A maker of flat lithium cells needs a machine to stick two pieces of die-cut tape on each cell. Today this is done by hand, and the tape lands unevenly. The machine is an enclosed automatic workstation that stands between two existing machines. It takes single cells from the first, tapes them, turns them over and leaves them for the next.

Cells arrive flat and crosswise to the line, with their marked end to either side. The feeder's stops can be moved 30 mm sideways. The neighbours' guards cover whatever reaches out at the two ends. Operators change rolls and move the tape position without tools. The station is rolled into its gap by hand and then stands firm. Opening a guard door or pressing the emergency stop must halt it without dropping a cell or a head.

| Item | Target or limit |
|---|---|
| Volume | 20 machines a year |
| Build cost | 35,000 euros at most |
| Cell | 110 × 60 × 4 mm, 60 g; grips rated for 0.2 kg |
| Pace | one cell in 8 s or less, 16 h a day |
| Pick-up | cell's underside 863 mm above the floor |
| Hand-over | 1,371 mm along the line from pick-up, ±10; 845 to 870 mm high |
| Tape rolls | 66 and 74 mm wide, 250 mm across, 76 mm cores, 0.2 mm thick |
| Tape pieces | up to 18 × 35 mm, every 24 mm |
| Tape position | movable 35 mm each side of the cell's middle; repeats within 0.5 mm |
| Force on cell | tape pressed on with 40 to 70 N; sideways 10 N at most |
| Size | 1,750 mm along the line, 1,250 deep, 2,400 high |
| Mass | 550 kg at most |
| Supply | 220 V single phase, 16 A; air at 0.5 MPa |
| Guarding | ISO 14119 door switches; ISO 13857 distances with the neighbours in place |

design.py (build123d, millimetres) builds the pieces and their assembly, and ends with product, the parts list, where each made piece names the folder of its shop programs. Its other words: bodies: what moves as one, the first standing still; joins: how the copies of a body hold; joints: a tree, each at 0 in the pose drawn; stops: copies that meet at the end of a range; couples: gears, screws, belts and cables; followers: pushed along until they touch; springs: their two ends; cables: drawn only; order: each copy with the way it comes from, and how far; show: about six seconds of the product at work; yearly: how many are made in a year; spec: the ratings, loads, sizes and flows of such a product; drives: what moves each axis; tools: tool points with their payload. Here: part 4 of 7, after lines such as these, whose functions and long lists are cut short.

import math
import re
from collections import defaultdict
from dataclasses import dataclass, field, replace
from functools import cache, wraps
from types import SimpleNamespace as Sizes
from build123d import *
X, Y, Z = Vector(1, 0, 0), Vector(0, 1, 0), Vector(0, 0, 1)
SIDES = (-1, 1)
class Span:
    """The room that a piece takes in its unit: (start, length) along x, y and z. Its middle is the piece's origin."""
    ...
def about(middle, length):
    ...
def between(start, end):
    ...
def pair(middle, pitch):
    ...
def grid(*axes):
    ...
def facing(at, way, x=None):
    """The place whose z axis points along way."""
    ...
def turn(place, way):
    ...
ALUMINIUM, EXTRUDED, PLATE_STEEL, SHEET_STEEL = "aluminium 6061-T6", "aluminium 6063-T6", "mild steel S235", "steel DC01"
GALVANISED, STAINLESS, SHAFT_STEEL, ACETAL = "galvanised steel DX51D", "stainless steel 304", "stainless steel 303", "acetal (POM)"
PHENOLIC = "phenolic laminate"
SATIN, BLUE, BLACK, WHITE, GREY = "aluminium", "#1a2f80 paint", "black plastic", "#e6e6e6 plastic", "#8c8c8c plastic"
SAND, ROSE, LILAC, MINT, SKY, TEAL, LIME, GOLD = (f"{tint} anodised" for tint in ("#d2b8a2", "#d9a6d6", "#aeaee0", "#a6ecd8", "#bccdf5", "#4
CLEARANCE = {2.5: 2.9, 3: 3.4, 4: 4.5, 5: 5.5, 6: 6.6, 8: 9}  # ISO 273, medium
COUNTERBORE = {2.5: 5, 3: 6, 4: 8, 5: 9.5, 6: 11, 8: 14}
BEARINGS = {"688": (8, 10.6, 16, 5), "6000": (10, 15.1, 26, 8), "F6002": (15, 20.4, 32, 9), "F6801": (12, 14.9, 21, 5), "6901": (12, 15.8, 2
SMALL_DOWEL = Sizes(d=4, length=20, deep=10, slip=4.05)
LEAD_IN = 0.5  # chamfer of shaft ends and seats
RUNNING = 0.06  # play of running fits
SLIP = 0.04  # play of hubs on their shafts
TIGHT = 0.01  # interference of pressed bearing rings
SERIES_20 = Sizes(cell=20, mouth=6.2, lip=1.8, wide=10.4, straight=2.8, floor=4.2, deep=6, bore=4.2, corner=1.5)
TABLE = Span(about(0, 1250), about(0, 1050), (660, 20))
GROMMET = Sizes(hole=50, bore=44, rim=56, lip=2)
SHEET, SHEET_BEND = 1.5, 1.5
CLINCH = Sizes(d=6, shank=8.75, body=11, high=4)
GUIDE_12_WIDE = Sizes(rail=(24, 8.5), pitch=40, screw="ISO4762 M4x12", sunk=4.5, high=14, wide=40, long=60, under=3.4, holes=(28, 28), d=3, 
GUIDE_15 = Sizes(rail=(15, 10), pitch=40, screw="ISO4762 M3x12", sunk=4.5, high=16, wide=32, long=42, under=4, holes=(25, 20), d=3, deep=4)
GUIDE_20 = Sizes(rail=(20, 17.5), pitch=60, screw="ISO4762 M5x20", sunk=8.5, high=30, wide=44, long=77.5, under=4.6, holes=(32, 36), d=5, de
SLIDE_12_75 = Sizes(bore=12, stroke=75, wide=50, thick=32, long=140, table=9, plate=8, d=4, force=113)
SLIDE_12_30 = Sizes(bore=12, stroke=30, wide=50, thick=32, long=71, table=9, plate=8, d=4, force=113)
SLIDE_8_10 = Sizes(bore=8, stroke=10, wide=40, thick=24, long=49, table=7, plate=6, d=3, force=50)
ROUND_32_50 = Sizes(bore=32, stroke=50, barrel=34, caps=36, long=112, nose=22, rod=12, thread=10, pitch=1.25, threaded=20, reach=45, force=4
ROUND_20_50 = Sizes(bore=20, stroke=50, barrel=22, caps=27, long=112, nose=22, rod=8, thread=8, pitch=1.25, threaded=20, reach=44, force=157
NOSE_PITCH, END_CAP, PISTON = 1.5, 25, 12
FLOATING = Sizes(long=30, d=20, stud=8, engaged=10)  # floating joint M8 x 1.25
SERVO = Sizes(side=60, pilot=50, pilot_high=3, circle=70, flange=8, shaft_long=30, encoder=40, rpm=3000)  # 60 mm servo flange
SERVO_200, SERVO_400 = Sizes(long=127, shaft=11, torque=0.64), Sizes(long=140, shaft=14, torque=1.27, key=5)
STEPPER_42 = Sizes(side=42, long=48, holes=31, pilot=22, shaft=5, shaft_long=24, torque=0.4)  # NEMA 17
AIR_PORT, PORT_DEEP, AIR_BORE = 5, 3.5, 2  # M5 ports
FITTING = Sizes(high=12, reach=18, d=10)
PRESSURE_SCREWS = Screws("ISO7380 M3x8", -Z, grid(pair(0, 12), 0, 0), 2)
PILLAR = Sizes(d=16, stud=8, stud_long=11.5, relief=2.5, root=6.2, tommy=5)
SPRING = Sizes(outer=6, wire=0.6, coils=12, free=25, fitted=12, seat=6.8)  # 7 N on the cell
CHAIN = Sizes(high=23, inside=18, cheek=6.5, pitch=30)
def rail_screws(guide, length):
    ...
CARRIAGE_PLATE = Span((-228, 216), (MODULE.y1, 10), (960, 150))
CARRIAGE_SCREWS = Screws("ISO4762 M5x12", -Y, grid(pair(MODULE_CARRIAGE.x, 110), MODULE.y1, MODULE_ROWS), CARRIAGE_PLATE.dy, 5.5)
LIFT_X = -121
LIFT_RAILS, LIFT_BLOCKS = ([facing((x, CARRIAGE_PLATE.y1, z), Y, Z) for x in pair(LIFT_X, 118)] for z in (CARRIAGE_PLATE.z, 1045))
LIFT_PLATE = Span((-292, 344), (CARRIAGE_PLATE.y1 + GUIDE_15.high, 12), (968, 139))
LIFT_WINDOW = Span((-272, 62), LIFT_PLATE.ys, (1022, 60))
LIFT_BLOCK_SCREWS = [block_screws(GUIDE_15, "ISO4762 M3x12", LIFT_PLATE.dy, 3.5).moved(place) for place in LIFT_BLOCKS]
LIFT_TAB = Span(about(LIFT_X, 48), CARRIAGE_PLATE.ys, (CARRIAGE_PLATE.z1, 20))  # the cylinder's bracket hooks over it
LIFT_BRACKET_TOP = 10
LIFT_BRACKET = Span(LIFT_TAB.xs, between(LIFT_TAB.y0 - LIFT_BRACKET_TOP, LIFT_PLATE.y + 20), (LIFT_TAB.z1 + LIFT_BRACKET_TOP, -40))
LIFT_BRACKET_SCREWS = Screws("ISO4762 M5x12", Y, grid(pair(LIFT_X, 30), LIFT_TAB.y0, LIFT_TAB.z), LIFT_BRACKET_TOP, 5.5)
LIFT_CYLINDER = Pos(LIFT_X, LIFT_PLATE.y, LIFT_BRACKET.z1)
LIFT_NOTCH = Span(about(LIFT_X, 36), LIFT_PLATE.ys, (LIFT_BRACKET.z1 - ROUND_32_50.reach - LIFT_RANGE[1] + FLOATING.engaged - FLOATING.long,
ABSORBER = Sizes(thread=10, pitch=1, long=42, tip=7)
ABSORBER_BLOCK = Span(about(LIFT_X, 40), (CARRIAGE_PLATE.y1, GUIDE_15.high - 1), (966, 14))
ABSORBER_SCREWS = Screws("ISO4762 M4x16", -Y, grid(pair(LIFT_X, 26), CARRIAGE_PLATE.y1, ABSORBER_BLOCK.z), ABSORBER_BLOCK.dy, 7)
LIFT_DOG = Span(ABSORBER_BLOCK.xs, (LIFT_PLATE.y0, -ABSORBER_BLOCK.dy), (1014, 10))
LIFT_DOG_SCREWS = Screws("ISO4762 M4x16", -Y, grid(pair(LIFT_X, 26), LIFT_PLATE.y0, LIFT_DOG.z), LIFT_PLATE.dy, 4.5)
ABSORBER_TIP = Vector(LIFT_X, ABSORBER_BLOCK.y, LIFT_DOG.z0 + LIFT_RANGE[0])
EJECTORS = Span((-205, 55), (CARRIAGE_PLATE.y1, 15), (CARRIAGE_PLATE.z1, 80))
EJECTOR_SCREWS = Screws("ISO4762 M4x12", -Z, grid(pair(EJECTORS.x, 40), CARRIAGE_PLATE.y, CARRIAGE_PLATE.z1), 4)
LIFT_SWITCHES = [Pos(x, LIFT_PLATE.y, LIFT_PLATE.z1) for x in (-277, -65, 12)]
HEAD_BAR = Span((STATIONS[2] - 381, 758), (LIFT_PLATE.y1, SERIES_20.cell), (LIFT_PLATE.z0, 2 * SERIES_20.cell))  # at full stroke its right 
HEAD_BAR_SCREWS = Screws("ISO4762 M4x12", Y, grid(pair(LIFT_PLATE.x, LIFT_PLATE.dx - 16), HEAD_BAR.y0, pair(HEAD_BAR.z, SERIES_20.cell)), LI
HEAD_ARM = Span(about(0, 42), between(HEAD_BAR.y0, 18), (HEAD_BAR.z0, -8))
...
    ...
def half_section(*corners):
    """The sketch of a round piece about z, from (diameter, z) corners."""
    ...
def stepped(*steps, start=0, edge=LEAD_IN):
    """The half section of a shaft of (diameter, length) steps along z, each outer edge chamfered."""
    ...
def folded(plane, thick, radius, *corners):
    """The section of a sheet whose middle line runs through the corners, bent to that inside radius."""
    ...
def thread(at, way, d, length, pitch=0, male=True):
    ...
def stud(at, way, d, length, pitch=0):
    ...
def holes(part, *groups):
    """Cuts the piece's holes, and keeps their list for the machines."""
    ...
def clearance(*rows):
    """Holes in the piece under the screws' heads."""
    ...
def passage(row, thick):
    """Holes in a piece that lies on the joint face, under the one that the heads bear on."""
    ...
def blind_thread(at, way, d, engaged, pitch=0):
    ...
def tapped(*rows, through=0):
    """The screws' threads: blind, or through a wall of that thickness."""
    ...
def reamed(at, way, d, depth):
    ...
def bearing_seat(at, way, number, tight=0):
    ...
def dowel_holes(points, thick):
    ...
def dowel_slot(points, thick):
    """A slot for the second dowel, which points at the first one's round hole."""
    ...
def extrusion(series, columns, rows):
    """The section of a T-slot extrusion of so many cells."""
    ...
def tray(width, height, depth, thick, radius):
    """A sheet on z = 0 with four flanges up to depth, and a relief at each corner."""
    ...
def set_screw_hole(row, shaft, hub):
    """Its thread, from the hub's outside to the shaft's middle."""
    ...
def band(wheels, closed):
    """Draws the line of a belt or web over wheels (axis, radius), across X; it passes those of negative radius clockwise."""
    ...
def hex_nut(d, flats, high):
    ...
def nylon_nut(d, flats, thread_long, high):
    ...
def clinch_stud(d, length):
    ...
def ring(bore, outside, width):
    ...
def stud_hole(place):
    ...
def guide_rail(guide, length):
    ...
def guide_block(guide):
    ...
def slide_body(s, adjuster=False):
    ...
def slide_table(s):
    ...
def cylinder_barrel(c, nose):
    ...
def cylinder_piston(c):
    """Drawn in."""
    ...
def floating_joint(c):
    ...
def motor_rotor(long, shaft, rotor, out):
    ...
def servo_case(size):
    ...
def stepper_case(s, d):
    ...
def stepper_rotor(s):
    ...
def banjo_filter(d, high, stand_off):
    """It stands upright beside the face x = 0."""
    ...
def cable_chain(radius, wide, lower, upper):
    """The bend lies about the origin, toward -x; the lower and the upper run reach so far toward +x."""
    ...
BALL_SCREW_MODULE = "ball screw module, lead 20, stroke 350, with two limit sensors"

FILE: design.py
@bought(BALL_SCREW_MODULE, "#d8d070 plastic", 8)
def make_module_limit_sensor():
    with BuildPart() as part:
        block(Span(about(0, 22), about(0, 14), (0, -7)))
    return part.part


@bought("AC servo motor 200 W, 220 V 1.6 A, with encoder", "#e4e4e4 paint", 720)
def make_transfer_motor():
    return servo_case(SERVO_200)


@bought("AC servo motor 200 W, 220 V 1.6 A, with encoder", "steel", 280)
def make_transfer_motor_rotor():
    with BuildPart() as part:
        motor_rotor(SERVO_200.long - SERVO.encoder, SERVO_200.shaft, 30, SERVO.shaft_long)
    return part.part


@made(ALUMINIUM, LILAC, CARRIAGE_PLATE)
def make_carriage_plate():
    with BuildPart() as part:
        Box(*CARRIAGE_PLATE.size)
        block(LIFT_TAB)
        fillet(part.edges().filter_by(Axis.Y).group_by(Axis.Z)[1].sort_by(Axis.X)[1:3], 4.5)
        holes(part, clearance(CARRIAGE_SCREWS), tapped(EJECTOR_SCREWS),
              tapped(LIFT_BRACKET_SCREWS, ABSORBER_SCREWS, CHAIN_ARM_SCREWS, *[rail_screws(GUIDE_15, CARRIAGE_PLATE.dz).moved(place) for place in LIFT_RAILS], through=CARRIAGE_PLATE.dy))
    return part.part


@bought("miniature rail MGN15 x 150", "steel", 160)
def make_lift_rail():
    return guide_rail(GUIDE_15, CARRIAGE_PLATE.dz)


@bought("ball guide block MGN15C", "steel", 59)
def make_lift_block():
    return guide_block(GUIDE_15)


@made(ALUMINIUM, ROSE, LIFT_PLATE)
def make_lift_plate():
    with BuildPart() as part:
        Box(*LIFT_PLATE.size)
        pocket(LIFT_NOTCH, Y, 7)
        pocket(LIFT_WINDOW, Y, 10)
        holes(part, clearance(HEAD_BAR_SCREWS, LIFT_DOG_SCREWS, *LIFT_BLOCK_SCREWS), tapped(*[PRESSURE_SCREWS.moved(place) for place in LIFT_SWITCHES]),
              blind_thread((LIFT_X, LIFT_PLATE.y, LIFT_NOTCH.z0), -Z, FLOATING.stud, FLOATING.engaged))
    return part.part


@made(ALUMINIUM, LILAC, LIFT_BRACKET)
def make_lift_bracket():
    b = LIFT_BRACKET
    with BuildPart() as part:
        Box(*b.size)
        block(Span(b.xs, between(LIFT_TAB.y0, b.y1), between(b.z0, LIFT_TAB.z1)), Mode.SUBTRACT)
        holes(part, clearance(LIFT_BRACKET_SCREWS), Bore(LIFT_CYLINDER.position, -Z, ROUND_32_50.nose, LIFT_BRACKET_TOP, thread=LIFT_BRACKET_TOP, pitch=NOSE_PITCH))
    return part.part


@bought("round air cylinder 32 x 50 with reed switches", "stainless steel", 260)
def make_lift_cylinder():
    return cylinder_barrel(ROUND_32_50, LIFT_BRACKET_TOP)


@bought("round air cylinder 32 x 50 with reed switches", "chrome", 130)
def make_lift_piston():
    return cylinder_piston(ROUND_32_50)


@bought("floating joint M10 x 1.25 to M8", "blackened steel", 50)
def make_lift_floating_joint():
    return floating_joint(ROUND_32_50)


@bought("ISO4035 M10x1.25", "zinc steel")
def make_lift_rod_nut():
    return hex_nut(ROUND_32_50.thread, 16, 5)


@made(ALUMINIUM, SATIN, ABSORBER_BLOCK)
def make_absorber_block():
    b = ABSORBER_BLOCK
    with BuildPart() as part:
        Box(*b.size)
        holes(part, clearance(ABSORBER_SCREWS), Bore((b.x, b.y, b.z0), Z, ABSORBER.thread, b.dz, thread=b.dz, pitch=ABSORBER.pitch))
    return part.part


@bought("hydraulic shock absorber M10 x 7, drawn pressed in", "blackened steel", 20)
def make_lift_absorber():
    a = ABSORBER
    under = ABSORBER_TIP.Z - ABSORBER_BLOCK.z0
    with BuildPart() as part:
        rod((0, 0, 0), -Z, a.tip, 2)
        stud(Z * -2, -Z, a.thread, under - 2, a.pitch)
        hexagon(Z * -under, -Z, 12, 4)
        rod(Z * -under, -Z, a.thread, a.long - under)
    return part.part


@made(PLATE_STEEL, "blackened steel", LIFT_DOG)
def make_lift_dog():
    with BuildPart() as part:
        Box(*LIFT_DOG.size)
        holes(part, tapped(LIFT_DOG_SCREWS, through=LIFT_DOG.dy))
    return part.part


@made(EXTRUDED, SATIN)
def make_head_bar():
    with BuildPart() as part:
        extrude(extrusion(SERIES_20, 1, 2), HEAD_BAR.dx)
    return part.part


@made(ALUMINIUM, SATIN, HEAD_ARM)
def make_head_arm():
    with BuildPart() as part:
        Box(*HEAD_ARM.size)
        chamfer(part.edges().filter_by(Axis.Z), 2)
        holes(part, clearance(HEAD_ARM_SCREWS, HEAD_BLOCK_SCREWS))
    return part.part


@made(ALUMINIUM, "#9a9a9a anodised", HEAD_BLOCK)
def make_head_block():
    b = HEAD_BLOCK
    with BuildPart() as part:
        Box(*b.size)
        chamfer(part.edges().filter_by(Axis.Z), 3)
        holes(part, tapped(HEAD_BLOCK_SCREWS), Bore((0, 0, b.z0), Z, PILLAR.stud, b.dz / 2 + 5, "point", PILLAR.stud_long + 2), Bore((b.x0, 0, b.z), X, AIR_PORT, b.dx / 2, thread=7))
    return part.part


@made(ALUMINIUM, LILAC)
def make_cup_holder():
    c, p = CUP_HOLDER, PILLAR
    with BuildPart() as part:
        revolve(half_section((c.neck - 2 * LEAD_IN, -c.high), (c.neck, LEAD_IN - c.high), (c.neck, -10), (c.top, -3), (c.top, 0), (p.root, 0), (p.root, p.relief), (p.stud, p.relief),
                             (p.stud, p.stud_long - 1), (p.root, p.stud_long)), Axis.Z)
        thread(Z * p.stud_long, -Z, p.stud, p.stud_long - p.relief)
        holes(part, Bore(Z * p.stud_long, -Z, 2.5, p.stud_long + c.high), blind_thread(Z * -c.high, Z, AIR_PORT, PORT_DEEP))
    return part.part


@bought("vacuum filter 18 x 31 on an M5 banjo", "#c4c4c4 plastic", 14)
def make_head_filter():
    return banjo_filter(HEAD_FILTER.d, HEAD_FILTER.high, HEAD_FILTER.stand_off)


@bought("block of three vacuum ejectors and a sensor junction, 24 V 3 W", WHITE, 240, EJECTORS)
def make_ejector_block():
    e = EJECTORS
    with BuildPart() as part:
        Box(*e.size)
        with GridLocations(e.dx / 4, 0, 3, 1), Locations(Y * e.dy / 2):
            Box(1, 6, e.dz, mode=Mode.SUBTRACT)
        block(Span(e.xs, between(CARRIAGE_PLATE.y0, e.y0), (e.z0, EJECTOR_SCREWS.thick)))
        holes(part, clearance(EJECTOR_SCREWS))
    return part.part


@made(SHEET_STEEL, "#bcbc9c paint", CHAIN_TRAY)
def make_transfer_chain_tray():
    t, half = CHAIN_TRAY, BRACKET_SHEET / 2
    with BuildPart() as part:
        extrude(folded(across(X, t.x0), BRACKET_SHEET, BRACKET_BEND, (t.y0 + half, t.z1), (t.y0 + half, t.z0 + half), (t.y1 - half, t.z0 + half), (t.y1 - half, t.z1)), t.dx, X)
        holes(part, clearance(CHAIN_TRAY_SCREWS), [Bore(p, -Z, CHAIN_STUD.d, BRACKET_SHEET) for p in CHAIN_STUDS[0]])
    return part.part


@made(SHEET_STEEL, "#bcbc9c paint", CHAIN_ARM)
def make_transfer_chain_arm():
    a, half = CHAIN_ARM, BRACKET_SHEET / 2
    with BuildPart() as part:
        extrude(folded(across(X, a.x0), BRACKET_SHEET, BRACKET_BEND, (a.y1 - half, a.z0), (a.y1 - half, a.z1 - half), (a.y0, a.z1 - half)), a.dx, X)
        holes(part, clearance(CHAIN_ARM_SCREWS), [Bore(p, -Z, CHAIN_STUD.d, BRACKET_SHEET) for p in CHAIN_STUDS[1]])
    return part.part


@bought("cable chain 18 x 37, bend radius 48", "#6e6e6e plastic", 260, material="PA6")
def make_transfer_chain():
    c, s = TRANSFER_CHAIN, CHAIN_STUD
    feet = [p - TRANSFER_CHAIN_AT for end in CHAIN_STUDS for p in end]
    links = cable_chain(c.radius, c.wide, c.lower, c.upper)
    with BuildPart() as part:
        add(links)
        for p in feet[::2]:
            block(Span(about(p.X, s.notch), about(0, c.wide), between(p.Z + s.grip, p.Z + CHAIN.high)), Mode.SUBTRACT)
        holes(part, [Bore(p, Z, CLEARANCE[s.d], s.grip) for p in feet])
    return part.part


@bought(f"STUD M{CHAIN_STUD.d}x{CHAIN_STUD.long}", "zinc steel")
def make_chain_stud():
    return clinch_stud(CHAIN_STUD.d, CHAIN_STUD.long)


@bought("ISO10511 M3", "zinc steel")
def make_lock_nut_m3():
    return nylon_nut(CHAIN_STUD.d, 5.5, 2.4, 4)


# ---- Loader
@made(ALUMINIUM, SATIN, LOADER_FOOT)
def make_loader_foot():
    with BuildPart() as part:
        Box(*LOADER_FOOT.size)
        dowel_slot(LOADER_DOWELS, LOADER_FOOT.dz)
        holes(part, clearance(LOADER_FOOT_SCREWS, *[LOADER_POST_SCREWS.moved(place) for place in LOADER_POSTS]), dowel_holes(LOADER_DOWELS[:1], LOADER_FOOT.dz))
    return part.part


@made(ALUMINIUM, "#8c8c8c anodised", LOADER_POST)
def make_loader_post():
    with BuildPart() as part:
        Box(*LOADER_POST.size)
        holes(part, tapped(LOADER_POST_SCREWS, LOADER_BEAM_SCREWS))
    return part.part


@made(ALUMINIUM, SKY, LOADER_BEAM)
def make_loader_beam():
    with BuildPart() as part:
        Box(*LOADER_BEAM.size)
        holes(part, clearance(*[LOADER_BEAM_SCREWS.moved(place) for place in LOADER_POSTS]), tapped(RODLESS_SCREWS, CHAIN_ANCHOR_SCREWS, through=LOADER_BEAM.dy),
              tapped(LOADER_TRAY_SCREWS), [Bore(p, Y, LOADER_WINDOW, LOADER_BEAM.dy) for p in LOADER_WINDOWS])
    return part.part


RODLESS_CYLINDER = "guided rodless air cylinder 16 x 200 with two shock absorbers and reed switches"

@bought(RODLESS_CYLINDER, "#a8a8a8 anodised", 850, RODLESS)
def make_rodless_cylinder():
    r, s = RODLESS, RODLESS_SIZES
    with BuildPart() as part:
        with GridLocations(r.dx - s.end, 0, 2, 1):
            Box(s.end, r.dy, r.dz)
        for z, d in s.rods:
            rod((r.x0, r.y, r.z + z), X, d, r.dx)
        for side in SIDES:
            end = Vector(r.x + side * r.dx / 2, r.y0 + 8, r.z + s.rods[0][0])
            hexagon(end, X * side, 12, 6)
            rod(end, X * side, 8, 15)  # shock absorber M8
        holes(part, clearance(RODLESS_SCREWS))
    return part.part


@bought(RODLESS_CYLINDER, "#a8a8a8 anodised", 420, SLIDER)
def make_rodless_slider():
    with BuildPart() as part:
        Box(*SLIDER.size)
        chamfer(part.edges().filter_by(Axis.X), 1.5)
        holes(part, [Bore((SLIDER.x0, RODLESS.y, RODLESS.z + z), X, d + RUNNING, SLIDER.dx) for z, d in RODLESS_SIZES.rods], tapped(LOADER_PLATE_SCREWS))
    return part.part


@made(ALUMINIUM, TEAL, LOADER_PLATE)
def make_loader_plate():
    with BuildPart() as part:
        Box(*LOADER_PLATE.size)
        holes(part, clearance(LOADER_PLATE_SCREWS, LOADER_SLIDE_SCREWS), tapped(CHAIN_DOG_SCREWS, PRESSURE_SCREWS.moved(LOADER_SWITCH)))
    return part.part


@bought("slide-table air cylinder 12 x 30 with reed switches", "#909090 anodised", 250)
def make_loader_slide_body():
    return slide_body(SLIDE_12_30)


@bought("slide-table air cylinder 12 x 30 with reed switches", "#909090 anodised", 140)
def make_loader_slide_table():
    return slide_table(SLIDE_12_30)


@made(ALUMINIUM, SKY, TURN_PLATE)
def make_turn_motor_plate():
    with BuildPart() as part:
        Box(*TURN_PLATE.size)
        chamfer(part.edges().filter_by(Axis.Z).group_by(Axis.Y)[0], 8)
        holes(part, clearance(TURN_PLATE_SCREWS, TURN_MOTOR_SCREWS), tapped(TURN_SENSOR_SCREWS), reamed(TURN_MOTOR.position, -Z, STEPPER_42.pilot, TURN_PLATE.dz))
    return part.part


@bought("stepper motor 42 mm, 0.4 N m, 24 V 1.5 A", "#e4e4e4 paint", 280)
def make_turn_motor():
    return stepper_case(STEPPER_42, TURN_MOTOR_SCREWS.d)


@bought("stepper motor 42 mm, 0.4 N m, 24 V 1.5 A", "steel", 80)
def make_turn_motor_rotor():
    return stepper_rotor(STEPPER_42)


@made(ALUMINIUM, "#5a5ab4 anodised")
def make_cup_spindle():
    s, disc, own = CUP_SPINDLE, HOME_DISC, Pos(-LOADER_X, 0, -CUP_BAR.z1)
    under = disc.z - CUP_BAR.z1
    with BuildPart() as part:
        revolve(stepped((s.d, under), (disc.d, disc.thick), (s.d, s.long - under - disc.thick), edge=0.3), Axis.Z)
        holes(part, replace(reamed(Z * s.long, -Z, STEPPER_42.shaft + SLIP, s.bore), end="point"), tapped(CUP_BAR_SCREWS.moved(own)),
              set_screw_hole(CUP_SPINDLE_SCREW.moved(own), STEPPER_42.shaft, s.d), Bore((0, disc.mark_at, under + disc.thick), -Z, disc.mark, disc.thick))
    return part.part


@bought("slot photo sensor 24 V with two ears", BLACK, 6, TURN_SENSOR)
def make_turn_home_sensor():
    s, row = TURN_SENSOR, TURN_SENSOR_SCREWS
    with BuildPart() as part:
        Box(*s.size)
        block(Span(s.xs, between(s.y0, HOME_DISC.d / 2 + 2), about(HOME_DISC.z + HOME_DISC.thick / 2, 5)), Mode.SUBTRACT)
        block(Span(about(s.x, 26), about(row.points[0].Y, 8), (s.z1, -row.thick)))
        holes(part, clearance(row))
    return part.part


@made(ALUMINIUM, SATIN, CUP_BAR)
def make_cup_bar():
    b = CUP_BAR
    with BuildPart() as part:
        Box(*b.size)
        chamfer(part.edges().filter_by(Axis.Z), 3)
        holes(part, clearance(CUP_BAR_SCREWS), [blind_thread(p, Z, AIR_PORT, PORT_DEEP + 2) for p in LOADER_CUPS], [Bore((p.X, b.y1, b.z + 1), -Y, AIR_PORT, b.dy / 2 + 2, "point", 6) for p in LOADER_CUPS])
    return part.part


@made(SHEET_STEEL, "#a8a8a8 paint", LOADER_TRAY)
def make_loader_chain_tray():
    t, half = LOADER_TRAY, BRACKET_SHEET / 2
    with BuildPart() as part:
        extrude(folded(across(X, t.x0), BRACKET_SHEET, BRACKET_BEND, (t.y0 + half, t.z1), (t.y0 + half, t.z0 + half), (t.y1, t.z0 + half)), t.dx, X)
        holes(part, clearance(LOADER_TRAY_SCREWS))
    return part.part


@made(SHEET_STEEL, "#a8a8a8 paint", CHAIN_ANCHOR)
def make_loader_chain_anchor():
    a, half = CHAIN_ANCHOR, BRACKET_SHEET / 2
    with BuildPart() as part:
        extrude(folded(across(X, a.x0), BRACKET_SHEET, BRACKET_BEND, (a.y1 - half, a.z0), (a.y1 - half, a.z1 - half), (a.y0, a.z1 - half)), a.dx, X)
        holes(part, clearance(CHAIN_ANCHOR_SCREWS, LOADER_CHAIN_SCREWS[1]))
    return part.part


@made(ALUMINIUM, SATIN, ANCHOR_PACKER)
def make_anchor_packer():
    with BuildPart() as part:
        Box(*ANCHOR_PACKER.size)
        holes(part, passage(CHAIN_ANCHOR_SCREWS, ANCHOR_PACKER.dy))
    return part.part


@made(ALUMINIUM, TEAL, CHAIN_DOG)
def make_loader_chain_dog():
    d = CHAIN_DOG
    with BuildPart() as part:
        Box(*d.size)
        block(Span(d.xs, between(LOADER_PLATE.y1 + 2, d.y1), between(d.z0, LOADER_CHAIN_TOPS[0])), Mode.SUBTRACT)
        holes(part, clearance(CHAIN_DOG_SCREWS, LOADER_CHAIN_SCREWS[0]), blind_thread(LOADER_FILTER.at, -Z, AIR_PORT, 6))
    return part.part


@bought("vacuum filter 20 x 50 with M5 foot stud", WHITE, 25)
def make_loader_filter():
    f = LOADER_FILTER
    with BuildPart() as part:
        revolve(stepped((f.d, f.high - 22), (f.d - 3, 3), (f.d + 1, 19)), Axis.Z)
        stud((0, 0, 0), -Z, AIR_PORT, 6)
        for side in SIDES:
            rod(Z * (f.high - 10), X * side, 14, 17)
            rod(Z * (f.high - 10), X * side, FITTING.d, 22)
            rod((side * 22, 0, f.high - 10), X * -side, 4, 10, Mode.SUBTRACT)
    return part.part


@bought("ISO4032 M3", "zinc steel")
def make_nut_m3():
    return hex_nut(LOADER_CHAIN_SCREWS[0].d, CHAIN_NUT.flats, CHAIN_NUT.high)


@bought("cable chain 18 x 25, bend radius 38", "#a4a4a4 plastic", 190, material="PA6")
def make_loader_chain():
    c, n = LOADER_CHAIN, CHAIN_NUT
    rows = [row.moved(Pos(-LOADER_CHAIN_AT)) for row in LOADER_CHAIN_SCREWS]
    links = cable_chain(c.radius, c.wide, c.lower, c.upper)
    with BuildPart() as part:
        add(links)
        for row in rows:
            block(Span(about(row.points[0].X, n.flats + 0.2), about(0, c.wide), (row.points[0].Z - n.under, -n.high - 0.2)), Mode.SUBTRACT)
        holes(part, [Bore(p, row.way, CLEARANCE[row.d], row.length, "flat") for row in rows for p in row.points])
    return part.part


# ---- Taping unit
@made(ALUMINIUM, SATIN, TAPER_BASE)
def make_taping_base():
    with BuildPart() as part:
        Box(*TAPER_BASE.size)
        chamfer(part.edges().filter_by(Axis.Z), 3)
        dowel_slot(TAPER_DOWELS, TAPER_BASE.dz)
        holes(part, clearance(TAPER_BASE_SCREWS, *[LEAD_SUPPORT_SCREWS.moved(place) for place in LEAD_SUPPORTS]), dowel_holes(TAPER_DOWELS[:1], TAPER_BASE.dz),
              tapped(*[rail_screws(GUIDE_20, SETTING_RAIL_LENGTH).moved(place) for place in SETTING_RAILS], through=TAPER_BASE.dz))
    return part.part


@bought("profile rail HGR20 x 160", "steel", 350)
def make_setting_rail():
    return guide_rail(GUIDE_20, SETTING_RAIL_LENGTH)


@bought("ball guide block HGH20CA", "steel", 300)
def make_setting_block():
    return guide_block(GUIDE_20)


@bought("trapezoidal lead screw Tr16 x 3 x 120 with block nut", "steel", 220)
def make_lead_screw():
    s = LEAD_SCREW
    journal = (s.journal, LEAD_SUPPORT.dx + RUNNING)
    with BuildPart() as part:
        revolve(stepped(journal, (s.d, s.long - 2 * RUNNING), journal, (s.end, s.end_long), start=-s.long / 2 - LEAD_SUPPORT.dx), Axis.Z)
    return part.part


@bought("trapezoidal lead screw Tr16 x 3 x 120 with block nut", "brass", 300, LEAD_NUT)
def make_lead_nut():
    with BuildPart() as part:
        Box(*LEAD_NUT.size)
        holes(part, Bore((LEAD_NUT.x0, LEAD_AXIS.Y, LEAD_AXIS.Z), X, LEAD_SCREW.d + RUNNING, LEAD_NUT.dx), tapped(LEAD_NUT_SCREWS))
    return part.part


@made("brass C360", "brass", LEAD_SUPPORT)
def make_lead_support():
    s = LEAD_SUPPORT
    with BuildPart() as part:
        Box(*s.size)
        holes(part, reamed((s.x0, s.y, LEAD_AXIS.Z), X, LEAD_SCREW.journal + RUNNING, s.dx), tapped(LEAD_SUPPORT_SCREWS),
              Bore((0, s.y1, LEAD_AXIS.Z), -Y, CLAMP_LEVER.thread, s.dy / 2, thread=s.dy / 2))
    return part.part


@bought("knurled handwheel 50, bore 10", BLACK, 60)
def make_handwheel():
    w = HANDWHEEL
    with BuildPart() as part:
        revolve(stepped((w.hub, w.long - w.rim), (w.d, w.rim), edge=1), Axis.Z)
        with Locations(Z * w.long), PolarLocations(w.d / 2 + 2, 12):
            Cylinder(4, 2 * w.rim, mode=Mode.SUBTRACT)
        holes(part, Bore((0, 0, 0), Z, LEAD_SCREW.end + SLIP, w.long), set_screw_hole(HANDWHEEL_SCREW.moved(HANDWHEEL_AT.inverse()), LEAD_SCREW.end, w.hub))
    return part.part


@bought("ratchet clamp lever M5 x 30", BLACK, 30)
def make_clamp_lever():
    c = CLAMP_LEVER
    with BuildPart() as part:
        stud((0, 0, 0), Z, c.thread, c.long)
        revolve(stepped((10, 4), (13, 20), start=c.long), Axis.Z)
        with BuildSketch(Plane.XZ):
            outline((0, c.long + 12), (c.arm, c.long + 25), (c.arm, c.long + 30), (0, c.long + 22))
        extrude(amount=4, both=True)
    return part.part


@made(ALUMINIUM, SATIN, SLED)
def make_taping_sled():
    with BuildPart() as part:
        Box(*SLED.size)
        holes(part, clearance(*SLED_SCREWS, LEAD_NUT_SCREWS, UPRIGHT_SCREWS, GUSSET_SCREWS[0], PROP_SCREWS[0]))
    return part.part


@made(ALUMINIUM, SATIN, UPRIGHT)
def make_taping_upright():
    u = UPRIGHT
    inside = X * u.x0
    with BuildPart() as part:
        with BuildSketch(across(X, u.x0)):
            outline((u.y0, u.z0), (SLED.y1, u.z0), (u.y1, REEL_ARM.z0 - 25), (u.y1, u.z1), (u.y0, u.z1))
        extrude(amount=u.dx)
        pocket(MOTOR_POCKET, X, 7)
        holes(part, Bore(FEED_MOTOR.position, X, SERVO.pilot + MOTOR_FLOAT, MOTOR_WALL), [replace(bore, d=FEED_MOTOR_SCREWS.d + MOTOR_FLOAT) for bore in passage(FEED_MOTOR_SCREWS, MOTOR_WALL)],
              bearing_seat(DRIVE_AXIS + inside, X, "6901"), Bore(DRIVE_AXIS + inside, X, 20, u.dx), reamed(REWIND_AXIS + inside, X, BEARINGS["F6002"][2], u.dx),
              clearance(GUSSET_SCREWS[1], HEAD_PLATE_SCREWS), [replace(bore, depth=u.dx) for bore in clearance(SPACER_SCREWS)],
              tapped(UPRIGHT_SCREWS, PRESSURE_SCREWS.moved(TAPER_SWITCH)), tapped(REEL_ARM_SCREWS, through=u.dx),
              [blind_thread((u.x1, p.Y, p.Z), -X, COVER_SCREWS.d, STANDOFF.stud) for p in COVER_SCREWS.points], blind_thread(TAPER_FILTER.place.position, -X, AIR_PORT, PORT_DEEP))
    return part.part


@made(ALUMINIUM, SATIN, GUSSET)
def make_gusset():
    g = GUSSET
    with BuildPart() as part:
        with BuildSketch(across(Y, g.y1)):
            outline((g.x0, g.z0), (g.x1, g.z0), (g.x1, g.z1), (g.x0 + GUSSET_CUT[0], g.z1), (g.x0, g.z1 - GUSSET_CUT[1]))
        extrude(amount=g.dy)
        holes(part, tapped(*GUSSET_SCREWS))
    return part.part


@made(ALUMINIUM, "#b4d4d4 anodised", PROP)
def make_cassette_post():
    with BuildPart() as part:
        Box(*PROP.size)
        holes(part, tapped(*PROP_SCREWS))
    return part.part


@made(ALUMINIUM, LIME, TIE_PLATE)
def make_cassette_tie_plate():
    with BuildPart() as part:
        Box(*TIE_PLATE.size)
        holes(part, clearance(*TIE_PLATE_SCREWS, PROP_SCREWS[1]))
    return part.part


def cheek(span, face, way, *bores):
    """face: the side toward the rollers; way: into the cheek from there."""
    c, k = span, CHEEK_XS.index(span.x)
    with BuildPart() as part:
        with BuildSketch(across(X, c.x0)):
            outline((c.y0, c.z0), (CHEEK_SLOPE[0], c.z0), (c.y1, CHEEK_SLOPE[1]), (c.y1, c.z1), (c.y0, c.z1))
        extrude(amount=c.dx)
        pocket(Span(c.xs, (PEEL_PLATE.y1 + 5, -c.dy), (PEEL_PLATE.z0, c.dz)), X, 4.5)
        with BuildSketch(across(X, c.x0)), Locations((PINCH_AXIS.Y, PINCH_AXIS.Z + AXLE.lift / 2)):
            SlotCenterToCenter(AXLE.lift + 2 * PINCH_BUSH.spare, PINCH_BUSH.d + RUNNING, rotation=90)
        extrude(amount=c.dx, mode=Mode.SUBTRACT)
        holes(part, *bores, [Bore(axis + X * face, way, AXLE.end + 0.1, AXLE.deep, "flat") for axis in IDLER_AXES.values()], tapped(TIE_PLATE_SCREWS[k], PEEL_SCREWS[k]),
              Bore((c.x, PINCH_AXIS.Y, PEEL_PLATE.z0), -Z, SPRING.seat, PINCH_SPRING.fitted), reamed(CAM_PIN + X * face + way * c.dx, -way, SMALL_DOWEL.d - TIGHT, c.dx))
    return part.part


@made(ALUMINIUM, "#a09a78 anodised", OUTER_CHEEK)
def make_outer_cheek():
    face = DRIVE_AXIS + X * OUTER_CHEEK.x1
    return cheek(OUTER_CHEEK, OUTER_CHEEK.x1, -X, bearing_seat(face, -X, "6901"), Bore(face, -X, 20, OUTER_CHEEK.dx))


@made(ALUMINIUM, GOLD, INNER_CHEEK)
def make_inner_cheek():
    return cheek(INNER_CHEEK, INNER_CHEEK.x0, X, Bore(DRIVE_AXIS + X * INNER_CHEEK.x0, X, DRIVE_ROLLER.neck + 1, INNER_CHEEK.dx), tapped(SPACER_SCREWS, through=INNER_CHEEK.dx))


@made(ALUMINIUM, GOLD)
def make_spacer():
    with BuildPart() as part:
        revolve(stepped((SPACER.d, SPACER.long)), Axis.Z)
        holes(part, Bore((0, 0, 0), Z, CLEARANCE[SPACER_SCREWS.d], SPACER.long))
    return part.part


@made(STAINLESS, "#c060c8 paint", PEEL_PLATE)
def make_peel_plate():
    p = PEEL_PLATE
    with BuildPart() as part:
        with BuildSketch(across(X, p.x0)):
            outline((p.y0 + PEEL_NOSE.run, p.z0), (p.y1, p.z0), (p.y1, p.z1), (p.y0, p.z1), (p.y0, p.z1 - PEEL_NOSE.land))
        extrude(amount=p.dx)
        holes(part, clearance(*PEEL_SCREWS), tapped(*[EDGE_GUIDE_SCREWS.moved(place) for place in EDGE_GUIDES], through=p.dz))
    return part.part


@made(STAINLESS, "stainless steel", EDGE_GUIDE)
def make_edge_guide():
    with BuildPart() as part:
        with BuildSketch():
            RectangleRounded(EDGE_GUIDE.dx, EDGE_GUIDE.dy, 4)
            with Locations([(0, p.Y) for p in EDGE_GUIDE_SCREWS.points]):
                SlotCenterToCenter(EDGE_GUIDE_SLOT, CLEARANCE[EDGE_GUIDE_SCREWS.d], mode=Mode.SUBTRACT)
        extrude(amount=EDGE_GUIDE.dz / 2, both=True)
    return part.part


@bought("knurled thumb screw M4 x 10, high head 16", "zinc steel", 9, material=PLATE_STEEL)
def make_thumb_screw():
    t, row = THUMB_SCREW, EDGE_GUIDE_SCREWS
    with BuildPart() as part:
        stud((0, 0, 0), -Z, row.d, row.length)
        revolve(stepped((t.collar, t.neck), (t.d, t.rim), edge=0.3), Axis.Z)
    return part.part


@made(ALUMINIUM, GOLD)
def make_guide_roller():
    with BuildPart() as part:
        revolve(stepped((ROLLER.dz, ROLLER.dx), start=ROLLER.x0), Axis.Z)
        holes(part, Bore(Z * ROLLER.x0, Z, 14, ROLLER.dx), bearing_seat(Z * ROLLER.x0, Z, "688", TIGHT), bearing_seat(Z * ROLLER.x1, -Z, "688", TIGHT))
    return part.part


def axle(deep, *bores):
    """deep: how far each end goes past its cheek's inner face."""
    middle = ROLLER.dx - 2 * BEARINGS["688"][3]
    end = (AXLE.end, (INNER_CHEEK.x0 - OUTER_CHEEK.x1 - middle) / 2 + deep)
    with BuildPart() as part:
        revolve(stepped(end, (AXLE.d, middle), end, start=ROLLER.x - middle / 2 - end[1], edge=0.3), Axis.Z)
        if bores:
            holes(part, *bores)
    return part.part


@made(SHAFT_STEEL, "stainless steel")
def make_roller_axle():
    return axle(AXLE.deep - 0.1)


@made(SHAFT_STEEL, "stainless steel")
def make_pinch_axle():
    return axle(OUTER_CHEEK.dx + PINCH_CAM.gap + PINCH_CAM.thick, tapped(*[PINCH_CAM_SCREWS.moved(facing(PINCH_AXIS, X).inverse() * Pos(p)) for p in PINCH_CAMS], through=AXLE.end))


@made("brass C360", "brass")
def make_pinch_bush():
    b = PINCH_BUSH
    with BuildPart() as part:
        revolve(stepped((b.d, OUTER_CHEEK.dx), (b.nose, b.nose_long), edge=0.3), Axis.Z)
        holes(part, reamed(Vector(), Z, AXLE.end + 0.05, OUTER_CHEEK.dx + b.nose_long))
    return part.part


def release_cam(*handle):
    """It lies about the x axis with its flat toward -y; handle: further corners under its tail."""
    c = PINCH_CAM
    with BuildPart() as part:
        with BuildSketch(Plane.YZ) as side:
            outline((-c.nose, -c.flank), (-c.nose, c.flank), (c.tail, c.flank), (c.tail, -c.flank), *handle)
            fillet(side.vertices().group_by(Axis.X)[0], c.corner)
            fillet(side.vertices().filter_by(lambda corner: corner.X > 0), 2.5)
        extrude(amount=c.thick / 2, both=True)
        holes(part, reamed(X * c.thick / 2, -X, AXLE.end + 0.05, c.thick), [replace(bore, depth=c.tail) for bore in clearance(PINCH_CAM_SCREWS)])
    return part.part


@made("brass C360", "brass")
def make_release_cam():
    return release_cam()


@made("brass C360", "brass")
def make_release_lever():
    """While the nip is shut, its heel hangs against the side of the cam's pin."""
    c, (y, z), heel = PINCH_CAM, PINCH_CAM.lever, SMALL_DOWEL.d / 2
    return release_cam((y + c.grip / 2, z), (y - c.grip / 2, z - 3), (heel, -c.flank - c.heel), (heel, -c.flank))


@made("spring steel", "steel")
def make_pinch_spring():
    return ring(PINCH_SPRING.outer - 2 * PINCH_SPRING.wire, PINCH_SPRING.outer, PINCH_SPRING.fitted)


@made(SHAFT_STEEL, "stainless steel")
def make_drive_roller():
    r, wide = DRIVE_ROLLER, BEARINGS["6901"][3]
    pulley = PULLEY.wide + 2 * PULLEY.flange
    with BuildPart() as part:
        revolve(stepped((r.seat + TIGHT, wide), (r.neck, ROLLER.x0 - OUTER_CHEEK.x1), (r.d, ROLLER.dx), (r.neck, UPRIGHT.x0 - ROLLER.x1), (r.seat, BELT.x - pulley / 2 - UPRIGHT.x0), (r.end, pulley),
                        start=OUTER_CHEEK.x1 - wide, edge=0.3), Axis.Z)
    return part.part


def brake_bore(middle, way):
    """The hole for a brake's pad, spring and plug, from outside to the journal's middle."""
    return Bore(middle + way * BRAKE_HOUSE / 2, -way, BRAKE_PLUG.d, BRAKE_HOUSE / 2, thread=BRAKE_PLUG.length + 4)


@made(SHAFT_STEEL, "stainless steel")
def make_rewind_spindle():
    r, (near, far) = REWIND, REWIND_FACES
    shoulder = REWIND_HUB.x1 + r.play
    with BuildPart() as part:
        revolve(stepped((BRAKE_DRUM.d, shoulder - r.start), (r.d, near - r.neck_long - shoulder), (r.neck, r.neck_long), (r.seat, far - near),
                        (r.end, ROUND_BELT.x + ROUND_BELT.wide / 2 - far), start=r.start), Axis.Z)
        holes(part, tapped(REWIND_END_SCREW))
    return part.part


@made(ACETAL, WHITE)
def make_rewind_drum():
    start, hub = REWIND.start + REWIND.play, REWIND_HUB
    with BuildPart() as part:
        revolve(stepped((REWIND_DRUM.d, hub.x0 - start), (hub.dy, hub.dx), start=start), Axis.Z)
        holes(part, reamed(Z * hub.x1, -Z, BRAKE_DRUM.d + 0.1, hub.x1 - start), tapped(REWIND_FLANGE_SCREWS), brake_bore(Z * hub.x, Y),
              Bore((-CLASP.at, 0, start), Z, CLASP.hole, CLASP.deep, "point"))
    return part.part


@made("acrylic", "clear")
def make_rewind_flange():
    r = REWIND_DRUM
    with BuildPart() as part:
        rod(Z * REWIND_HUB.x0, -Z, r.flange, r.thick)
        rod(Z * REWIND_HUB.x0, -Z, r.d + 0.5, r.thick, Mode.SUBTRACT)
        holes(part, clearance(REWIND_FLANGE_SCREWS))
    return part.part


@bought("large washer M8, ISO 7093", "zinc steel", 6, material=PLATE_STEEL)
def make_large_washer():
    return ring(LARGE_WASHER.bore, LARGE_WASHER.d, LARGE_WASHER.thick)


def clasp_corners():
    """From the leg in the drum's end, round the finger loop, to the leg on the drum."""
    back, inside, outside = REWIND.start - CLASP.loop, CLASP.bite - CLASP.at, (REWIND_DRUM.d + CLASP.wire) / 2 - CLASP.bite
    return [(inside, REWIND.start + CLASP.deep), (inside, back), (outside, back), (outside, WEB_EDGES[1])]


@made(STAINLESS, "stainless steel", flexible=True)
def make_liner_clasp():
    with BuildPart() as part:
        with BuildLine(Plane.XZ) as path:
            FilletPolyline(*clasp_corners(), radius=CLASP.bend)
        with BuildSketch(Plane(origin=path.line @ 0, z_dir=path.line % 0)):
            Circle(CLASP.wire / 2)
        sweep()
    return part.part


@made(STAINLESS, "stainless steel", NUT_PLATE)
def make_motor_nut_plate():
    with BuildPart() as part:
        Box(*NUT_PLATE.size)
        fillet(part.edges().filter_by(Axis.X), 4)
        holes(part, Bore(MOTOR_AXIS + X * NUT_PLATE.x0, X, PULLEY.hub + 6, NUT_PLATE.dx), tapped(FEED_MOTOR_SCREWS, through=NUT_PLATE.dx))
    return part.part


@bought("AC servo motor 400 W, 220 V 2.6 A, with 20-bit encoder", "#e4e4e4 paint", 900)
def make_feed_motor():
    return servo_case(SERVO_400)


@bought("AC servo motor 400 W, 220 V 2.6 A, with 20-bit encoder", "steel", 400)
def make_feed_motor_rotor():
    with BuildPart() as part:
        motor_rotor(SERVO_400.long - SERVO.encoder, SERVO_400.shaft, 30, SERVO.shaft_long)
        block(Span((0, SERVO_400.shaft / 2 + 2), about(0, SERVO_400.key), (SERVO.shaft_long - 2, -20)))  # key DIN 6885
    return part.part


def timing_pulley(size):
    p = PULLEY
    flange = (size.d + 2 * p.rim, p.flange)
    revolve(stepped(flange, (size.d, p.wide), flange, start=BELT.x - p.wide / 2 - p.flange, edge=0.3), Axis.Z)
    with Locations(Z * BELT.x), PolarLocations(size.d / 2, size.teeth):
        Box(2 * BELT.groove, 2, p.wide, mode=Mode.SUBTRACT)

@bought("timing pulley XL, 20 teeth, bore 14 with keyway", GOLD, 40, material=ALUMINIUM)
def make_motor_pulley():
    start = BELT.x - PULLEY.wide / 2 - PULLEY.flange - PULLEY.hub_long
    with BuildPart() as part:
        timing_pulley(MOTOR_PULLEY)
        rod(Z * start, Z, PULLEY.hub, PULLEY.hub_long)
        block(Span((0, MOTOR_PULLEY.bore / 2 + 2.3), about(0, SERVO_400.key + SLIP), (start, SERVO.shaft_long)), Mode.SUBTRACT)
        holes(part, Bore(Z * start, Z, MOTOR_PULLEY.bore + SLIP, SERVO.shaft_long), set_screw_hole(MOTOR_PULLEY_SCREW.moved(facing(MOTOR_AXIS, X, Z).inverse()), MOTOR_PULLEY.bore, PULLEY.hub))
    return part.part


@bought("timing pulley XL, 50 teeth, bore 10", GOLD, 190, material=ALUMINIUM)
def make_feed_pulley():
    with BuildPart() as part:
        timing_pulley(FEED_PULLEY)
        holes(part, Bore(Z * (BELT.x - PULLEY.wide), Z, FEED_PULLEY.bore + SLIP, 2 * PULLEY.wide), set_screw_hole(FEED_PULLEY_SCREW.moved(facing(DRIVE_AXIS, X).inverse()), FEED_PULLEY.bore, FEED_PULLEY.d))
    return part.part


@bought("timing belt 170 XL 037, 85 teeth", "black rubber", 10, material="rubber CR")
def make_timing_belt():
    with BuildPart() as part:
        with BuildSketch(Plane.YZ):
            for back, mode in ((BELT.thick, Mode.ADD), (0, Mode.SUBTRACT)):
                make_face(band([(Vector(), FEED_PULLEY.d / 2 + back), (MOTOR_AXIS - DRIVE_AXIS, MOTOR_PULLEY.d / 2 + back)], True).edges(), mode=mode)
        extrude(amount=BELT.wide / 2, both=True)
    return part.part


def round_pulley(d):
    b = ROUND_BELT
    start, end, root = b.x - b.wide / 2, b.x + b.wide / 2, d - b.d
    with BuildPart() as part:
        revolve(half_section((19, REWIND_FACES[1]), (19, start), (d + 2, start), (d + 2, start + 1), (root, b.x - 2.5), (root, b.x + 2.5), (d + 2, end - 1), (d + 2, end)), Axis.Z)
        holes(part, Bore(Z * UPRIGHT.x1, Z, DRIVE_ROLLER.seat + SLIP, end - UPRIGHT.x1), set_screw_hole(ROUND_PULLEY_SCREWS[0].moved(facing(DRIVE_AXIS, X).inverse()), DRIVE_ROLLER.seat, root))
    return part.part


@bought("round belt pulley 50, bore 12", "#b08050 anodised", 45, material=ALUMINIUM)
def make_round_driver_pulley():
    return round_pulley(ROUND_BELT.driver)


@bought("round belt pulley 38, bore 12", "#b08050 anodised", 26, material=ALUMINIUM)
def make_rewind_pulley():
    return round_pulley(ROUND_BELT.driven)


@bought("round belt 6 x 540, polyurethane", "#e08030 plastic", 18, material="TPU")
def make_round_belt():
    path = Plane.YZ * band([(Vector(), ROUND_BELT.driver / 2), (REWIND_AXIS - DRIVE_AXIS, ROUND_BELT.driven / 2)], True)
    with BuildPart() as part:
        with BuildSketch(Plane(origin=path @ 0, x_dir=X, z_dir=path % 0)):
            Circle(ROUND_BELT.d / 2)
        sweep(path=path)
    return part.part


@made("PC", "clear")
def make_belt_cover():
    with BuildPart() as part:
        tray(BELT_COVER.dy, BELT_COVER.dz, BELT_COVER.dx - 0.5, COVER_SHEET, COVER_BEND)
        holes(part, clearance(COVER_SCREWS.moved(COVER_AT.inverse())))
    return part.part


@bought("hexagon standoff M4 x 35, male and female", "zinc steel", 11, material=PLATE_STEEL)
def make_cover_standoff():
    with BuildPart() as part:
        hexagon((0, 0, 0), Z, STANDOFF.flats, STANDOFF.long)
        stud((0, 0, 0), -Z, COVER_SCREWS.d, STANDOFF.stud)
        holes(part, blind_thread(Z * STANDOFF.long, -Z, COVER_SCREWS.d, STANDOFF.stud))
    return part.part


@made(ALUMINIUM, TEAL, REEL_ARM)
def make_reel_arm():
    a = REEL_ARM
    with BuildPart() as part:
        Box(*a.size)
        chamfer(part.edges().filter_by(Axis.X).group_by(Axis.Z)[-1], 5)
        block(Span(between(a.x0, UPRIGHT.x1), a.ys, between(a.z0, UPRIGHT.z1)), Mode.SUBTRACT)
        holes(part, clearance(REEL_ARM_SCREWS), reamed(REEL_AXIS + X * a.x0, X, BEARINGS["F6801"][2], a.dx),
              [brake_bore(REEL_AXIS + X * a.x, Y * side) for side in SIDES])
    return part.part


@made(SHAFT_STEEL, "stainless steel")
def make_reel_spindle():
    s, (near, far) = REEL_SPINDLE, REEL_FACES
    with BuildPart() as part:
        revolve(stepped((s.d, near - s.start), (s.seat, far - near + s.nut + 1), start=s.start), Axis.Z)
        thread(Z * (far + s.nut + 1), -Z, s.seat, s.nut + 2, s.pitch)
    return part.part


@made(SHAFT_STEEL, "stainless steel")
def make_brake_drum():
    b = BRAKE_DRUM
    with BuildPart() as part:
        revolve(stepped((b.neck, b.neck_long), (b.d, b.long - 2 * b.neck_long), (b.neck, b.neck_long), start=-b.long / 2, edge=0.2), Axis.Z)
        holes(part, Bore(Z * b.long / 2, -Z, REEL_SPINDLE.seat + SLIP / 2, b.long, fit=True))
    return part.part


@made("spring steel", "steel")
def make_brake_spring():
    return ring(BRAKE_SPRING.outer - 2 * BRAKE_SPRING.wire, BRAKE_SPRING.outer, BRAKE_SPRING.fitted)


@bought("ISO4035 M12x1", "blackened steel")
def make_lock_nut_m12():
    return hex_nut(REEL_SPINDLE.seat, 18, REEL_SPINDLE.nut)


@made(PHENOLIC, "#7a4a28 plastic")
def make_brake_pad():
    with BuildPart() as part:
        revolve(stepped((BRAKE_PAD.d, BRAKE_PAD.long), edge=0.2), Axis.Z)
    return part.part


@made("acrylic", "#50c850 plastic")
def make_reel_flange():
    with BuildPart() as part:
        Cylinder(REEL.flange / 2, REEL.thick, align=ON_FLOOR)
        holes(part, Bore((0, 0, 0), Z, REEL_BORE + 0.5, REEL.thick), passage(REEL_SCREWS, REEL.thick))
    return part.part


@made(ACETAL, WHITE)
def make_reel_core():
    with BuildPart() as part:
        revolve(stepped((REEL.core, REEL.core_long), start=-REEL.core_long), Axis.Z)  # for 3-inch cores
        holes(part, Bore((0, 0, 0), -Z, REEL_BORE + 0.2, REEL.core_long), [replace(bore, depth=REEL.core_long) for bore in clearance(REEL_SCREWS)],
              [blind_thread(place.position, turn(place, -Z), GRIPPER.thread, GRIPPER.long + GRIPPER.sunk) for place in GRIPPERS])
    return part.part


@bought("ball plunger M5 x 12, 20 N", "stainless steel", 2)
def make_core_gripper():
    g = GRIPPER
    with BuildPart() as part:
        stud(Z * -g.sunk, -Z, g.thread, g.long)
        with Locations(Z * (RUNNING - g.ball / 2)):
            Sphere(g.ball / 2, rotation=(90, 0, 0))
    return part.part


def reel_boss(long, screw):
    with BuildPart() as part:
        revolve(stepped((REEL.boss, long), start=REEL.thick), Axis.Z)
        holes(part, reamed(Z * REEL.thick, Z, REEL_BORE, long), tapped(REEL_SCREWS), set_screw_hole(screw, REEL_SPINDLE.d, REEL.boss))
    return part.part


@made(ALUMINIUM, SATIN)
def make_outer_reel_boss():
    return reel_boss(REEL.bosses[0], REEL_WING_SCREW)


@made(ALUMINIUM, SATIN)
def make_inner_reel_boss():
    return reel_boss(REEL.bosses[1], REEL_SET_SCREW)


@bought("wing screw M5 x 30 with tall grip", "#505050 plastic", 14)
def make_wing_screw():
    long, top = REEL_WING_SCREW.length, REEL.lever - REEL_SPINDLE.d / 2
    with BuildPart() as part:
        stud((0, 0, 0), Z, REEL_WING_SCREW.d, long)
        rod(Z * long, Z, 13, 2 * REEL.stem)
        with BuildSketch(Plane.YZ) as wings:
            outline((-6, long + REEL.stem), (6, long + REEL.stem), (16, top), (-16, top))
            fillet(wings.vertices().group_by(Axis.Y)[-1], 5)
        extrude(amount=5, both=True)
    return part.part


def tape_web(wider):
    """The supply roll, the web over the peel edge and through the nip, and the spent liner on the rewind."""
    edge = Vector(0, PEEL_PLATE.y0, PEEL_PLATE.z1 - PEEL_NOSE.land)
    entry, back = IDLER_AXES.values()
    wheels = [(REEL_AXIS, WEB - REEL.roll / 2), (entry, -ROLLER.z1), (edge, PEEL_NOSE.land), (back, ROLLER.z1), (DRIVE_AXIS, -DRIVE_ROLLER.d / 2), (PINCH_AXIS + Y, ROLLER.z1),
              (REWIND_AXIS, WEB - REWIND_DRUM.roll / 2)]
    with BuildPart() as part:
        with BuildSketch(Plane.YZ):
            trace(band([(axis - REEL_AXIS, r + math.copysign(WEB / 2, r)) for axis, r in wheels], False), WEB)
            for axis, outside, core in ((REEL_AXIS, REEL.roll, REEL.core), (REWIND_AXIS, REWIND_DRUM.roll, REWIND_DRUM.d + 2 * CLASP.wire)):  # the liner is wound over the clasp
                with Locations((axis.Y - REEL_AXIS.Y, axis.Z - REEL_AXIS.Z)):
                    Circle(outside / 2 + WEB)
                    Circle(core / 2 + RUNNING, mode=Mode.SUBTRACT)
        extrude(amount=WEB_EDGES[0] - wider - WEB_EDGES[1])
    return part.part


@bought("roll of die-cut insulating tape on liner, 66 wide", "#f0eee0 plastic", 110, material="card", prop=True, flexible=True)
def make_first_tape():
    return tape_web(WIDER[0])


@bought("roll of die-cut double-sided tape on liner, 74 wide", "#f0eee0 plastic", 125, material="card", prop=True, flexible=True)
def make_second_tape():
    return tape_web(WIDER[1])


@made(ALUMINIUM, TEAL, HEAD_PLATE)
def make_tape_head_plate():
    with BuildPart() as part:
        Box(*HEAD_PLATE.size)
        holes(part, tapped(HEAD_PLATE_SCREWS, rail_screws(GUIDE_12_WIDE, SHIFT_RAIL_LENGTH).moved(SHIFT_RAIL), through=HEAD_PLATE.dx), tapped(SHIFT_BRACKET_SCREWS),
              clearance(CROSS_BAR_SCREWS.moved(SENSOR_BAR), CROSS_BAR_SCREWS.moved(CLAMP_BAR)))
    return part.part


@bought("wide miniature rail MGW12 x 150", "steel", 220)
def make_shift_rail():
    return guide_rail(GUIDE_12_WIDE, SHIFT_RAIL_LENGTH)


@bought("ball guide block MGW12H", "steel", 100)
def make_shift_block():
    return guide_block(GUIDE_12_WIDE)


@made(ALUMINIUM, SATIN, SHIFT_SIDE)
def make_shift_side_plate():
    with BuildPart() as part:
        Box(*SHIFT_SIDE.size)
        holes(part, clearance(SHIFT_SIDE_SCREWS, SHIFT_BACK_SCREWS))
    return part.part


@made(ALUMINIUM, SATIN, SHIFT_BACK)
def make_shift_back_plate():
    b = SHIFT_BACK
    with BuildPart() as part:
        Box(*b.size)
        pocket(Span((b.x0 + SLIDE_12_75.wide, b.dx), b.ys, (SHIFT_BACK_SHOULDER, b.dz)), Y, 7)
        holes(part, clearance(PRESS_SLIDE_SCREWS), tapped(SHIFT_BACK_SCREWS), Bore(SHIFT_JOINT.position, -Y, FLOATING.stud, b.dy, thread=b.dy))
    return part.part


@made(ALUMINIUM, SATIN, SHIFT_BRACKET)
def make_shift_cylinder_bracket():
    b = SHIFT_BRACKET
    with BuildPart() as part:
        Box(*b.size)
        holes(part, clearance(SHIFT_BRACKET_SCREWS), Bore(SHIFT_CYLINDER.position, -Y, ROUND_20_50.nose, b.dy, thread=b.dy, pitch=NOSE_PITCH))
    return part.part


@bought("round air cylinder 20 x 50 with reed switches", "stainless steel", 130)
def make_shift_cylinder():
    return cylinder_barrel(ROUND_20_50, SHIFT_BRACKET.dy)


@bought("round air cylinder 20 x 50 with reed switches", "chrome", 70)
def make_shift_piston():
    return cylinder_piston(ROUND_20_50)


@bought("floating joint M8 x 1.25", "blackened steel", 45)
def make_shift_floating_joint():
    return floating_joint(ROUND_20_50)


@bought("hexagon rod extension M8 x 50, male and female", "zinc steel", 55, material=PLATE_STEEL)
def make_rod_extension():
    e = ROD_EXTENSION
    with BuildPart() as part:
        hexagon((0, 0, 0), Z, e.flats, e.long)
        stud((0, 0, 0), -Z, ROUND_20_50.thread, FLOATING.engaged)
        holes(part, Bore(Z * e.long, -Z, ROUND_20_50.thread, e.deep, "flat", e.deep))
    return part.part


@bought("ISO4035 M8", "zinc steel")
def make_shift_rod_nut():
    return hex_nut(ROUND_20_50.thread, 13, 4)


@bought("slide-table air cylinder 12 x 75 with absorber, adjuster and reed switches", SATIN, 420)
def make_press_slide_body():
    return slide_body(SLIDE_12_75, adjuster=True)


@bought("slide-table air cylinder 12 x 75 with absorber, adjuster and reed switches", SATIN, 230)
def make_press_slide_table():
    return slide_table(SLIDE_12_75)


@made(ALUMINIUM, SATIN, PICK_PLATE)
def make_pick_plate():
    with BuildPart() as part:
        Box(*PICK_PLATE.size)
        holes(part, clearance(PICK_PLATE_SCREWS, PICK_SLIDE_SCREWS))
    return part.part


@bought("vacuum filter 20 x 44 on an M5 stud", "#d8d8d8 plastic", 22)
def make_taping_filter():
    return banjo_filter(TAPER_FILTER.d, TAPER_FILTER.high, TAPER_FILTER.stand_off)


@bought("slide-table air cylinder 8 x 10 with reed switches", SATIN, 100)
def make_pick_slide_body():
    return slide_body(SLIDE_8_10)


@bought("slide-table air cylinder 8 x 10 with reed switches", SATIN, 55)
def make_pick_slide_table():
    return slide_table(SLIDE_8_10)


@made(ALUMINIUM, "#707070 anodised", PAD)
def make_vacuum_pad():
    g = PAD_GALLERY
    with BuildPart() as part:
        with BuildSketch(across(X, PAD.x0)):
            outline((PAD.y0, PAD.z0), (PAD.y1 - PAD_LEAD_IN.long, PAD.z0), (PAD.y1, PAD.z0 + PAD_LEAD_IN.high), (PAD.y1, PAD.z1), (PAD.y0, PAD.z1))
        extrude(amount=PAD.dx)
        holes(part, clearance(PAD_SCREWS), Bore(g.at, X, AIR_PORT, g.deep, "point", 6), [Bore((HEAD_X + x, g.at.Y, PAD.z0), Z, g.d, g.at.Z - PAD.z0, "point") for x in g.holes])
    return part.part


@made(ALUMINIUM, SATIN, CROSS_BAR)
def make_cross_bar():
    with BuildPart() as part:
        Box(*CROSS_BAR.size)
        holes(part, clearance(CROSS_BAR_FRONT_SCREWS), tapped(CROSS_BAR_SCREWS))
    return part.part


@bought("laser sensor head 24 V", BLACK, 35, LASER)
def make_laser_sensor():
    with BuildPart() as part:
        Box(*LASER.size)
        chamfer(part.edges().filter_by(Axis.X).group_by(Axis.Z)[0].sort_by(Axis.Y)[0], 8)  # the window, toward the peel edge
        holes(part, tapped(CROSS_BAR_FRONT_SCREWS.moved(SENSOR_BAR)))
    return part.part


@bought("twin-rod air cylinder 10 x 10", SATIN, 85, WEB_CLAMP)
def make_web_clamp_cylinder():
    c = WEB_CLAMP_SIZES
    with BuildPart() as part:
        Box(*WEB_CLAMP.size)
        for p in grid(pair(HEAD_X, c.rods), WEB_CLAMP.y, WEB_CLAMP.z0):
            rod(p, Z, c.rod, END_CAP, Mode.SUBTRACT)
            rod(p + Z * END_CAP, Z, c.bore, c.stroke + PISTON, Mode.SUBTRACT)
        holes(part, tapped(CROSS_BAR_FRONT_SCREWS.moved(CLAMP_BAR)))
    return part.part


@bought("twin-rod air cylinder 10 x 10", "steel", 35, CLAMP_PLATE)
def make_web_clamp_rods():
    c = WEB_CLAMP_SIZES
    with BuildPart() as part:
        Box(*CLAMP_PLATE.size)
        for p in grid(pair(HEAD_X, c.rods), WEB_CLAMP.y, WEB_CLAMP.z0 + END_CAP + c.stroke):
            rod(p, -Z, c.rod - RUNNING, p.Z - CLAMP_PLATE.z1)
            rod(p, Z, c.bore - RUNNING, PISTON)
        holes(part, tapped(CLAMP_FOOT_SCREWS, through=CLAMP_PLATE.dz))
    return part.part


@made("foam", "black rubber", SPONGE)
def make_hold_down_sponge():
    with BuildPart() as part:
        Box(*SPONGE.size)
        holes(part, [Bore((p.X, p.Y, SPONGE.z0), Z, COUNTERBORE[CLAMP_FOOT_SCREWS.d], SPONGE.dz) for p in CLAMP_FOOT_SCREWS.points])
    return part.part


@made(ALUMINIUM, SATIN, CLAMP_FOOT)
def make_hold_down_strip():
    with BuildPart() as part:
        Box(*CLAMP_FOOT.size)
        fillet(part.edges().filter_by(Axis.Z), 2)
        holes(part, clearance(CLAMP_FOOT_SCREWS))
    return part.part


# ---- Controls
def clinch_holes(*rows):
    return [Bore(p, row.way, CLINCH.shank, SHEET) for row in rows for p in row.points]


@made(GALVANISED, "zinc steel", PARTITION)
def make_partition():
    p, half = PARTITION, SHEET / 2
    with BuildPart() as part:
        extrude(folded(across(X, p.x0), SHEET, SHEET_BEND, (p.y1, p.z0 + half), (p.y0 + half, p.z0 + half), (p.y0 + half, p.z1 - half), (p.y1, p.z1 - half)), p.dx, X)
        holes(part, clearance(*PARTITION_SCREWS), clinch_holes(GEAR_PLATE_SCREWS, *AIR_SCREWS.values()), [Bore(port, Y, GROMMET.hole, SHEET) for port in PARTITION_PORTS],
              [stud_hole(spot) for spot in PARTITION_EARTHS])
    return part.part


@made(PLATE_STEEL, "zinc steel", GEAR_PLATE)
def make_electrical_plate():
    ears = [ear_screws(span).moved(place) for _, span, spots in screwed_devices() for place in spots]
    with BuildPart() as part:
        Box(*GEAR_PLATE.size)
        fillet(part.edges().filter_by(Axis.Y), 5)
        holes(part, [replace(bore, depth=GEAR_PLATE.dy) for bore in clearance(GEAR_PLATE_SCREWS)],
              tapped(DUCT_SCREWS, EARTH_SCREWS["plate"], *ears, *[DIN_RAIL_SCREWS.moved(place) for place in DIN_RAILS], through=GEAR_PLATE.dy))
    return part.part


def grommet(wall):
    g = GROMMET
    with BuildPart() as part:
        revolve(half_section((g.hole - 1, -wall - 2 * g.lip), (g.hole + 1, -wall), (g.hole - 0.1, -wall), (g.hole - 0.1, 0), (g.rim, 0), (g.rim - 2, g.lip)), Axis.Z)
        Hole(g.bore / 2)
    return part.part


@bought("snap-in cable grommet 50 for a 20 mm plate", "black rubber", 14, material="TPE")
def make_table_grommet():
    return grommet(TABLE.dz)


@bought("snap-in cable grommet 50 for 1.5 mm sheet", "black rubber", 5, material="TPE")
def make_sheet_grommet():
    return grommet(SHEET)


@bought("top-hat rail 35 x 7.5 x 500", "zinc steel", 170, material=GALVANISED)
def make_top_hat_rail():
    r = DIN_RAIL
    with BuildPart() as part:
        block(Span(about(0, r.long), (0, -r.high), about(0, r.crown)))
        block(Span(about(0, r.long), (-r.high, r.thick), about(0, r.wide)))
        block(Span(about(0, r.long), (-r.thick, -r.high), about(0, r.crown - 2 * r.thick)), Mode.SUBTRACT)
        holes(part, clearance(DIN_RAIL_SCREWS))
    return part.part
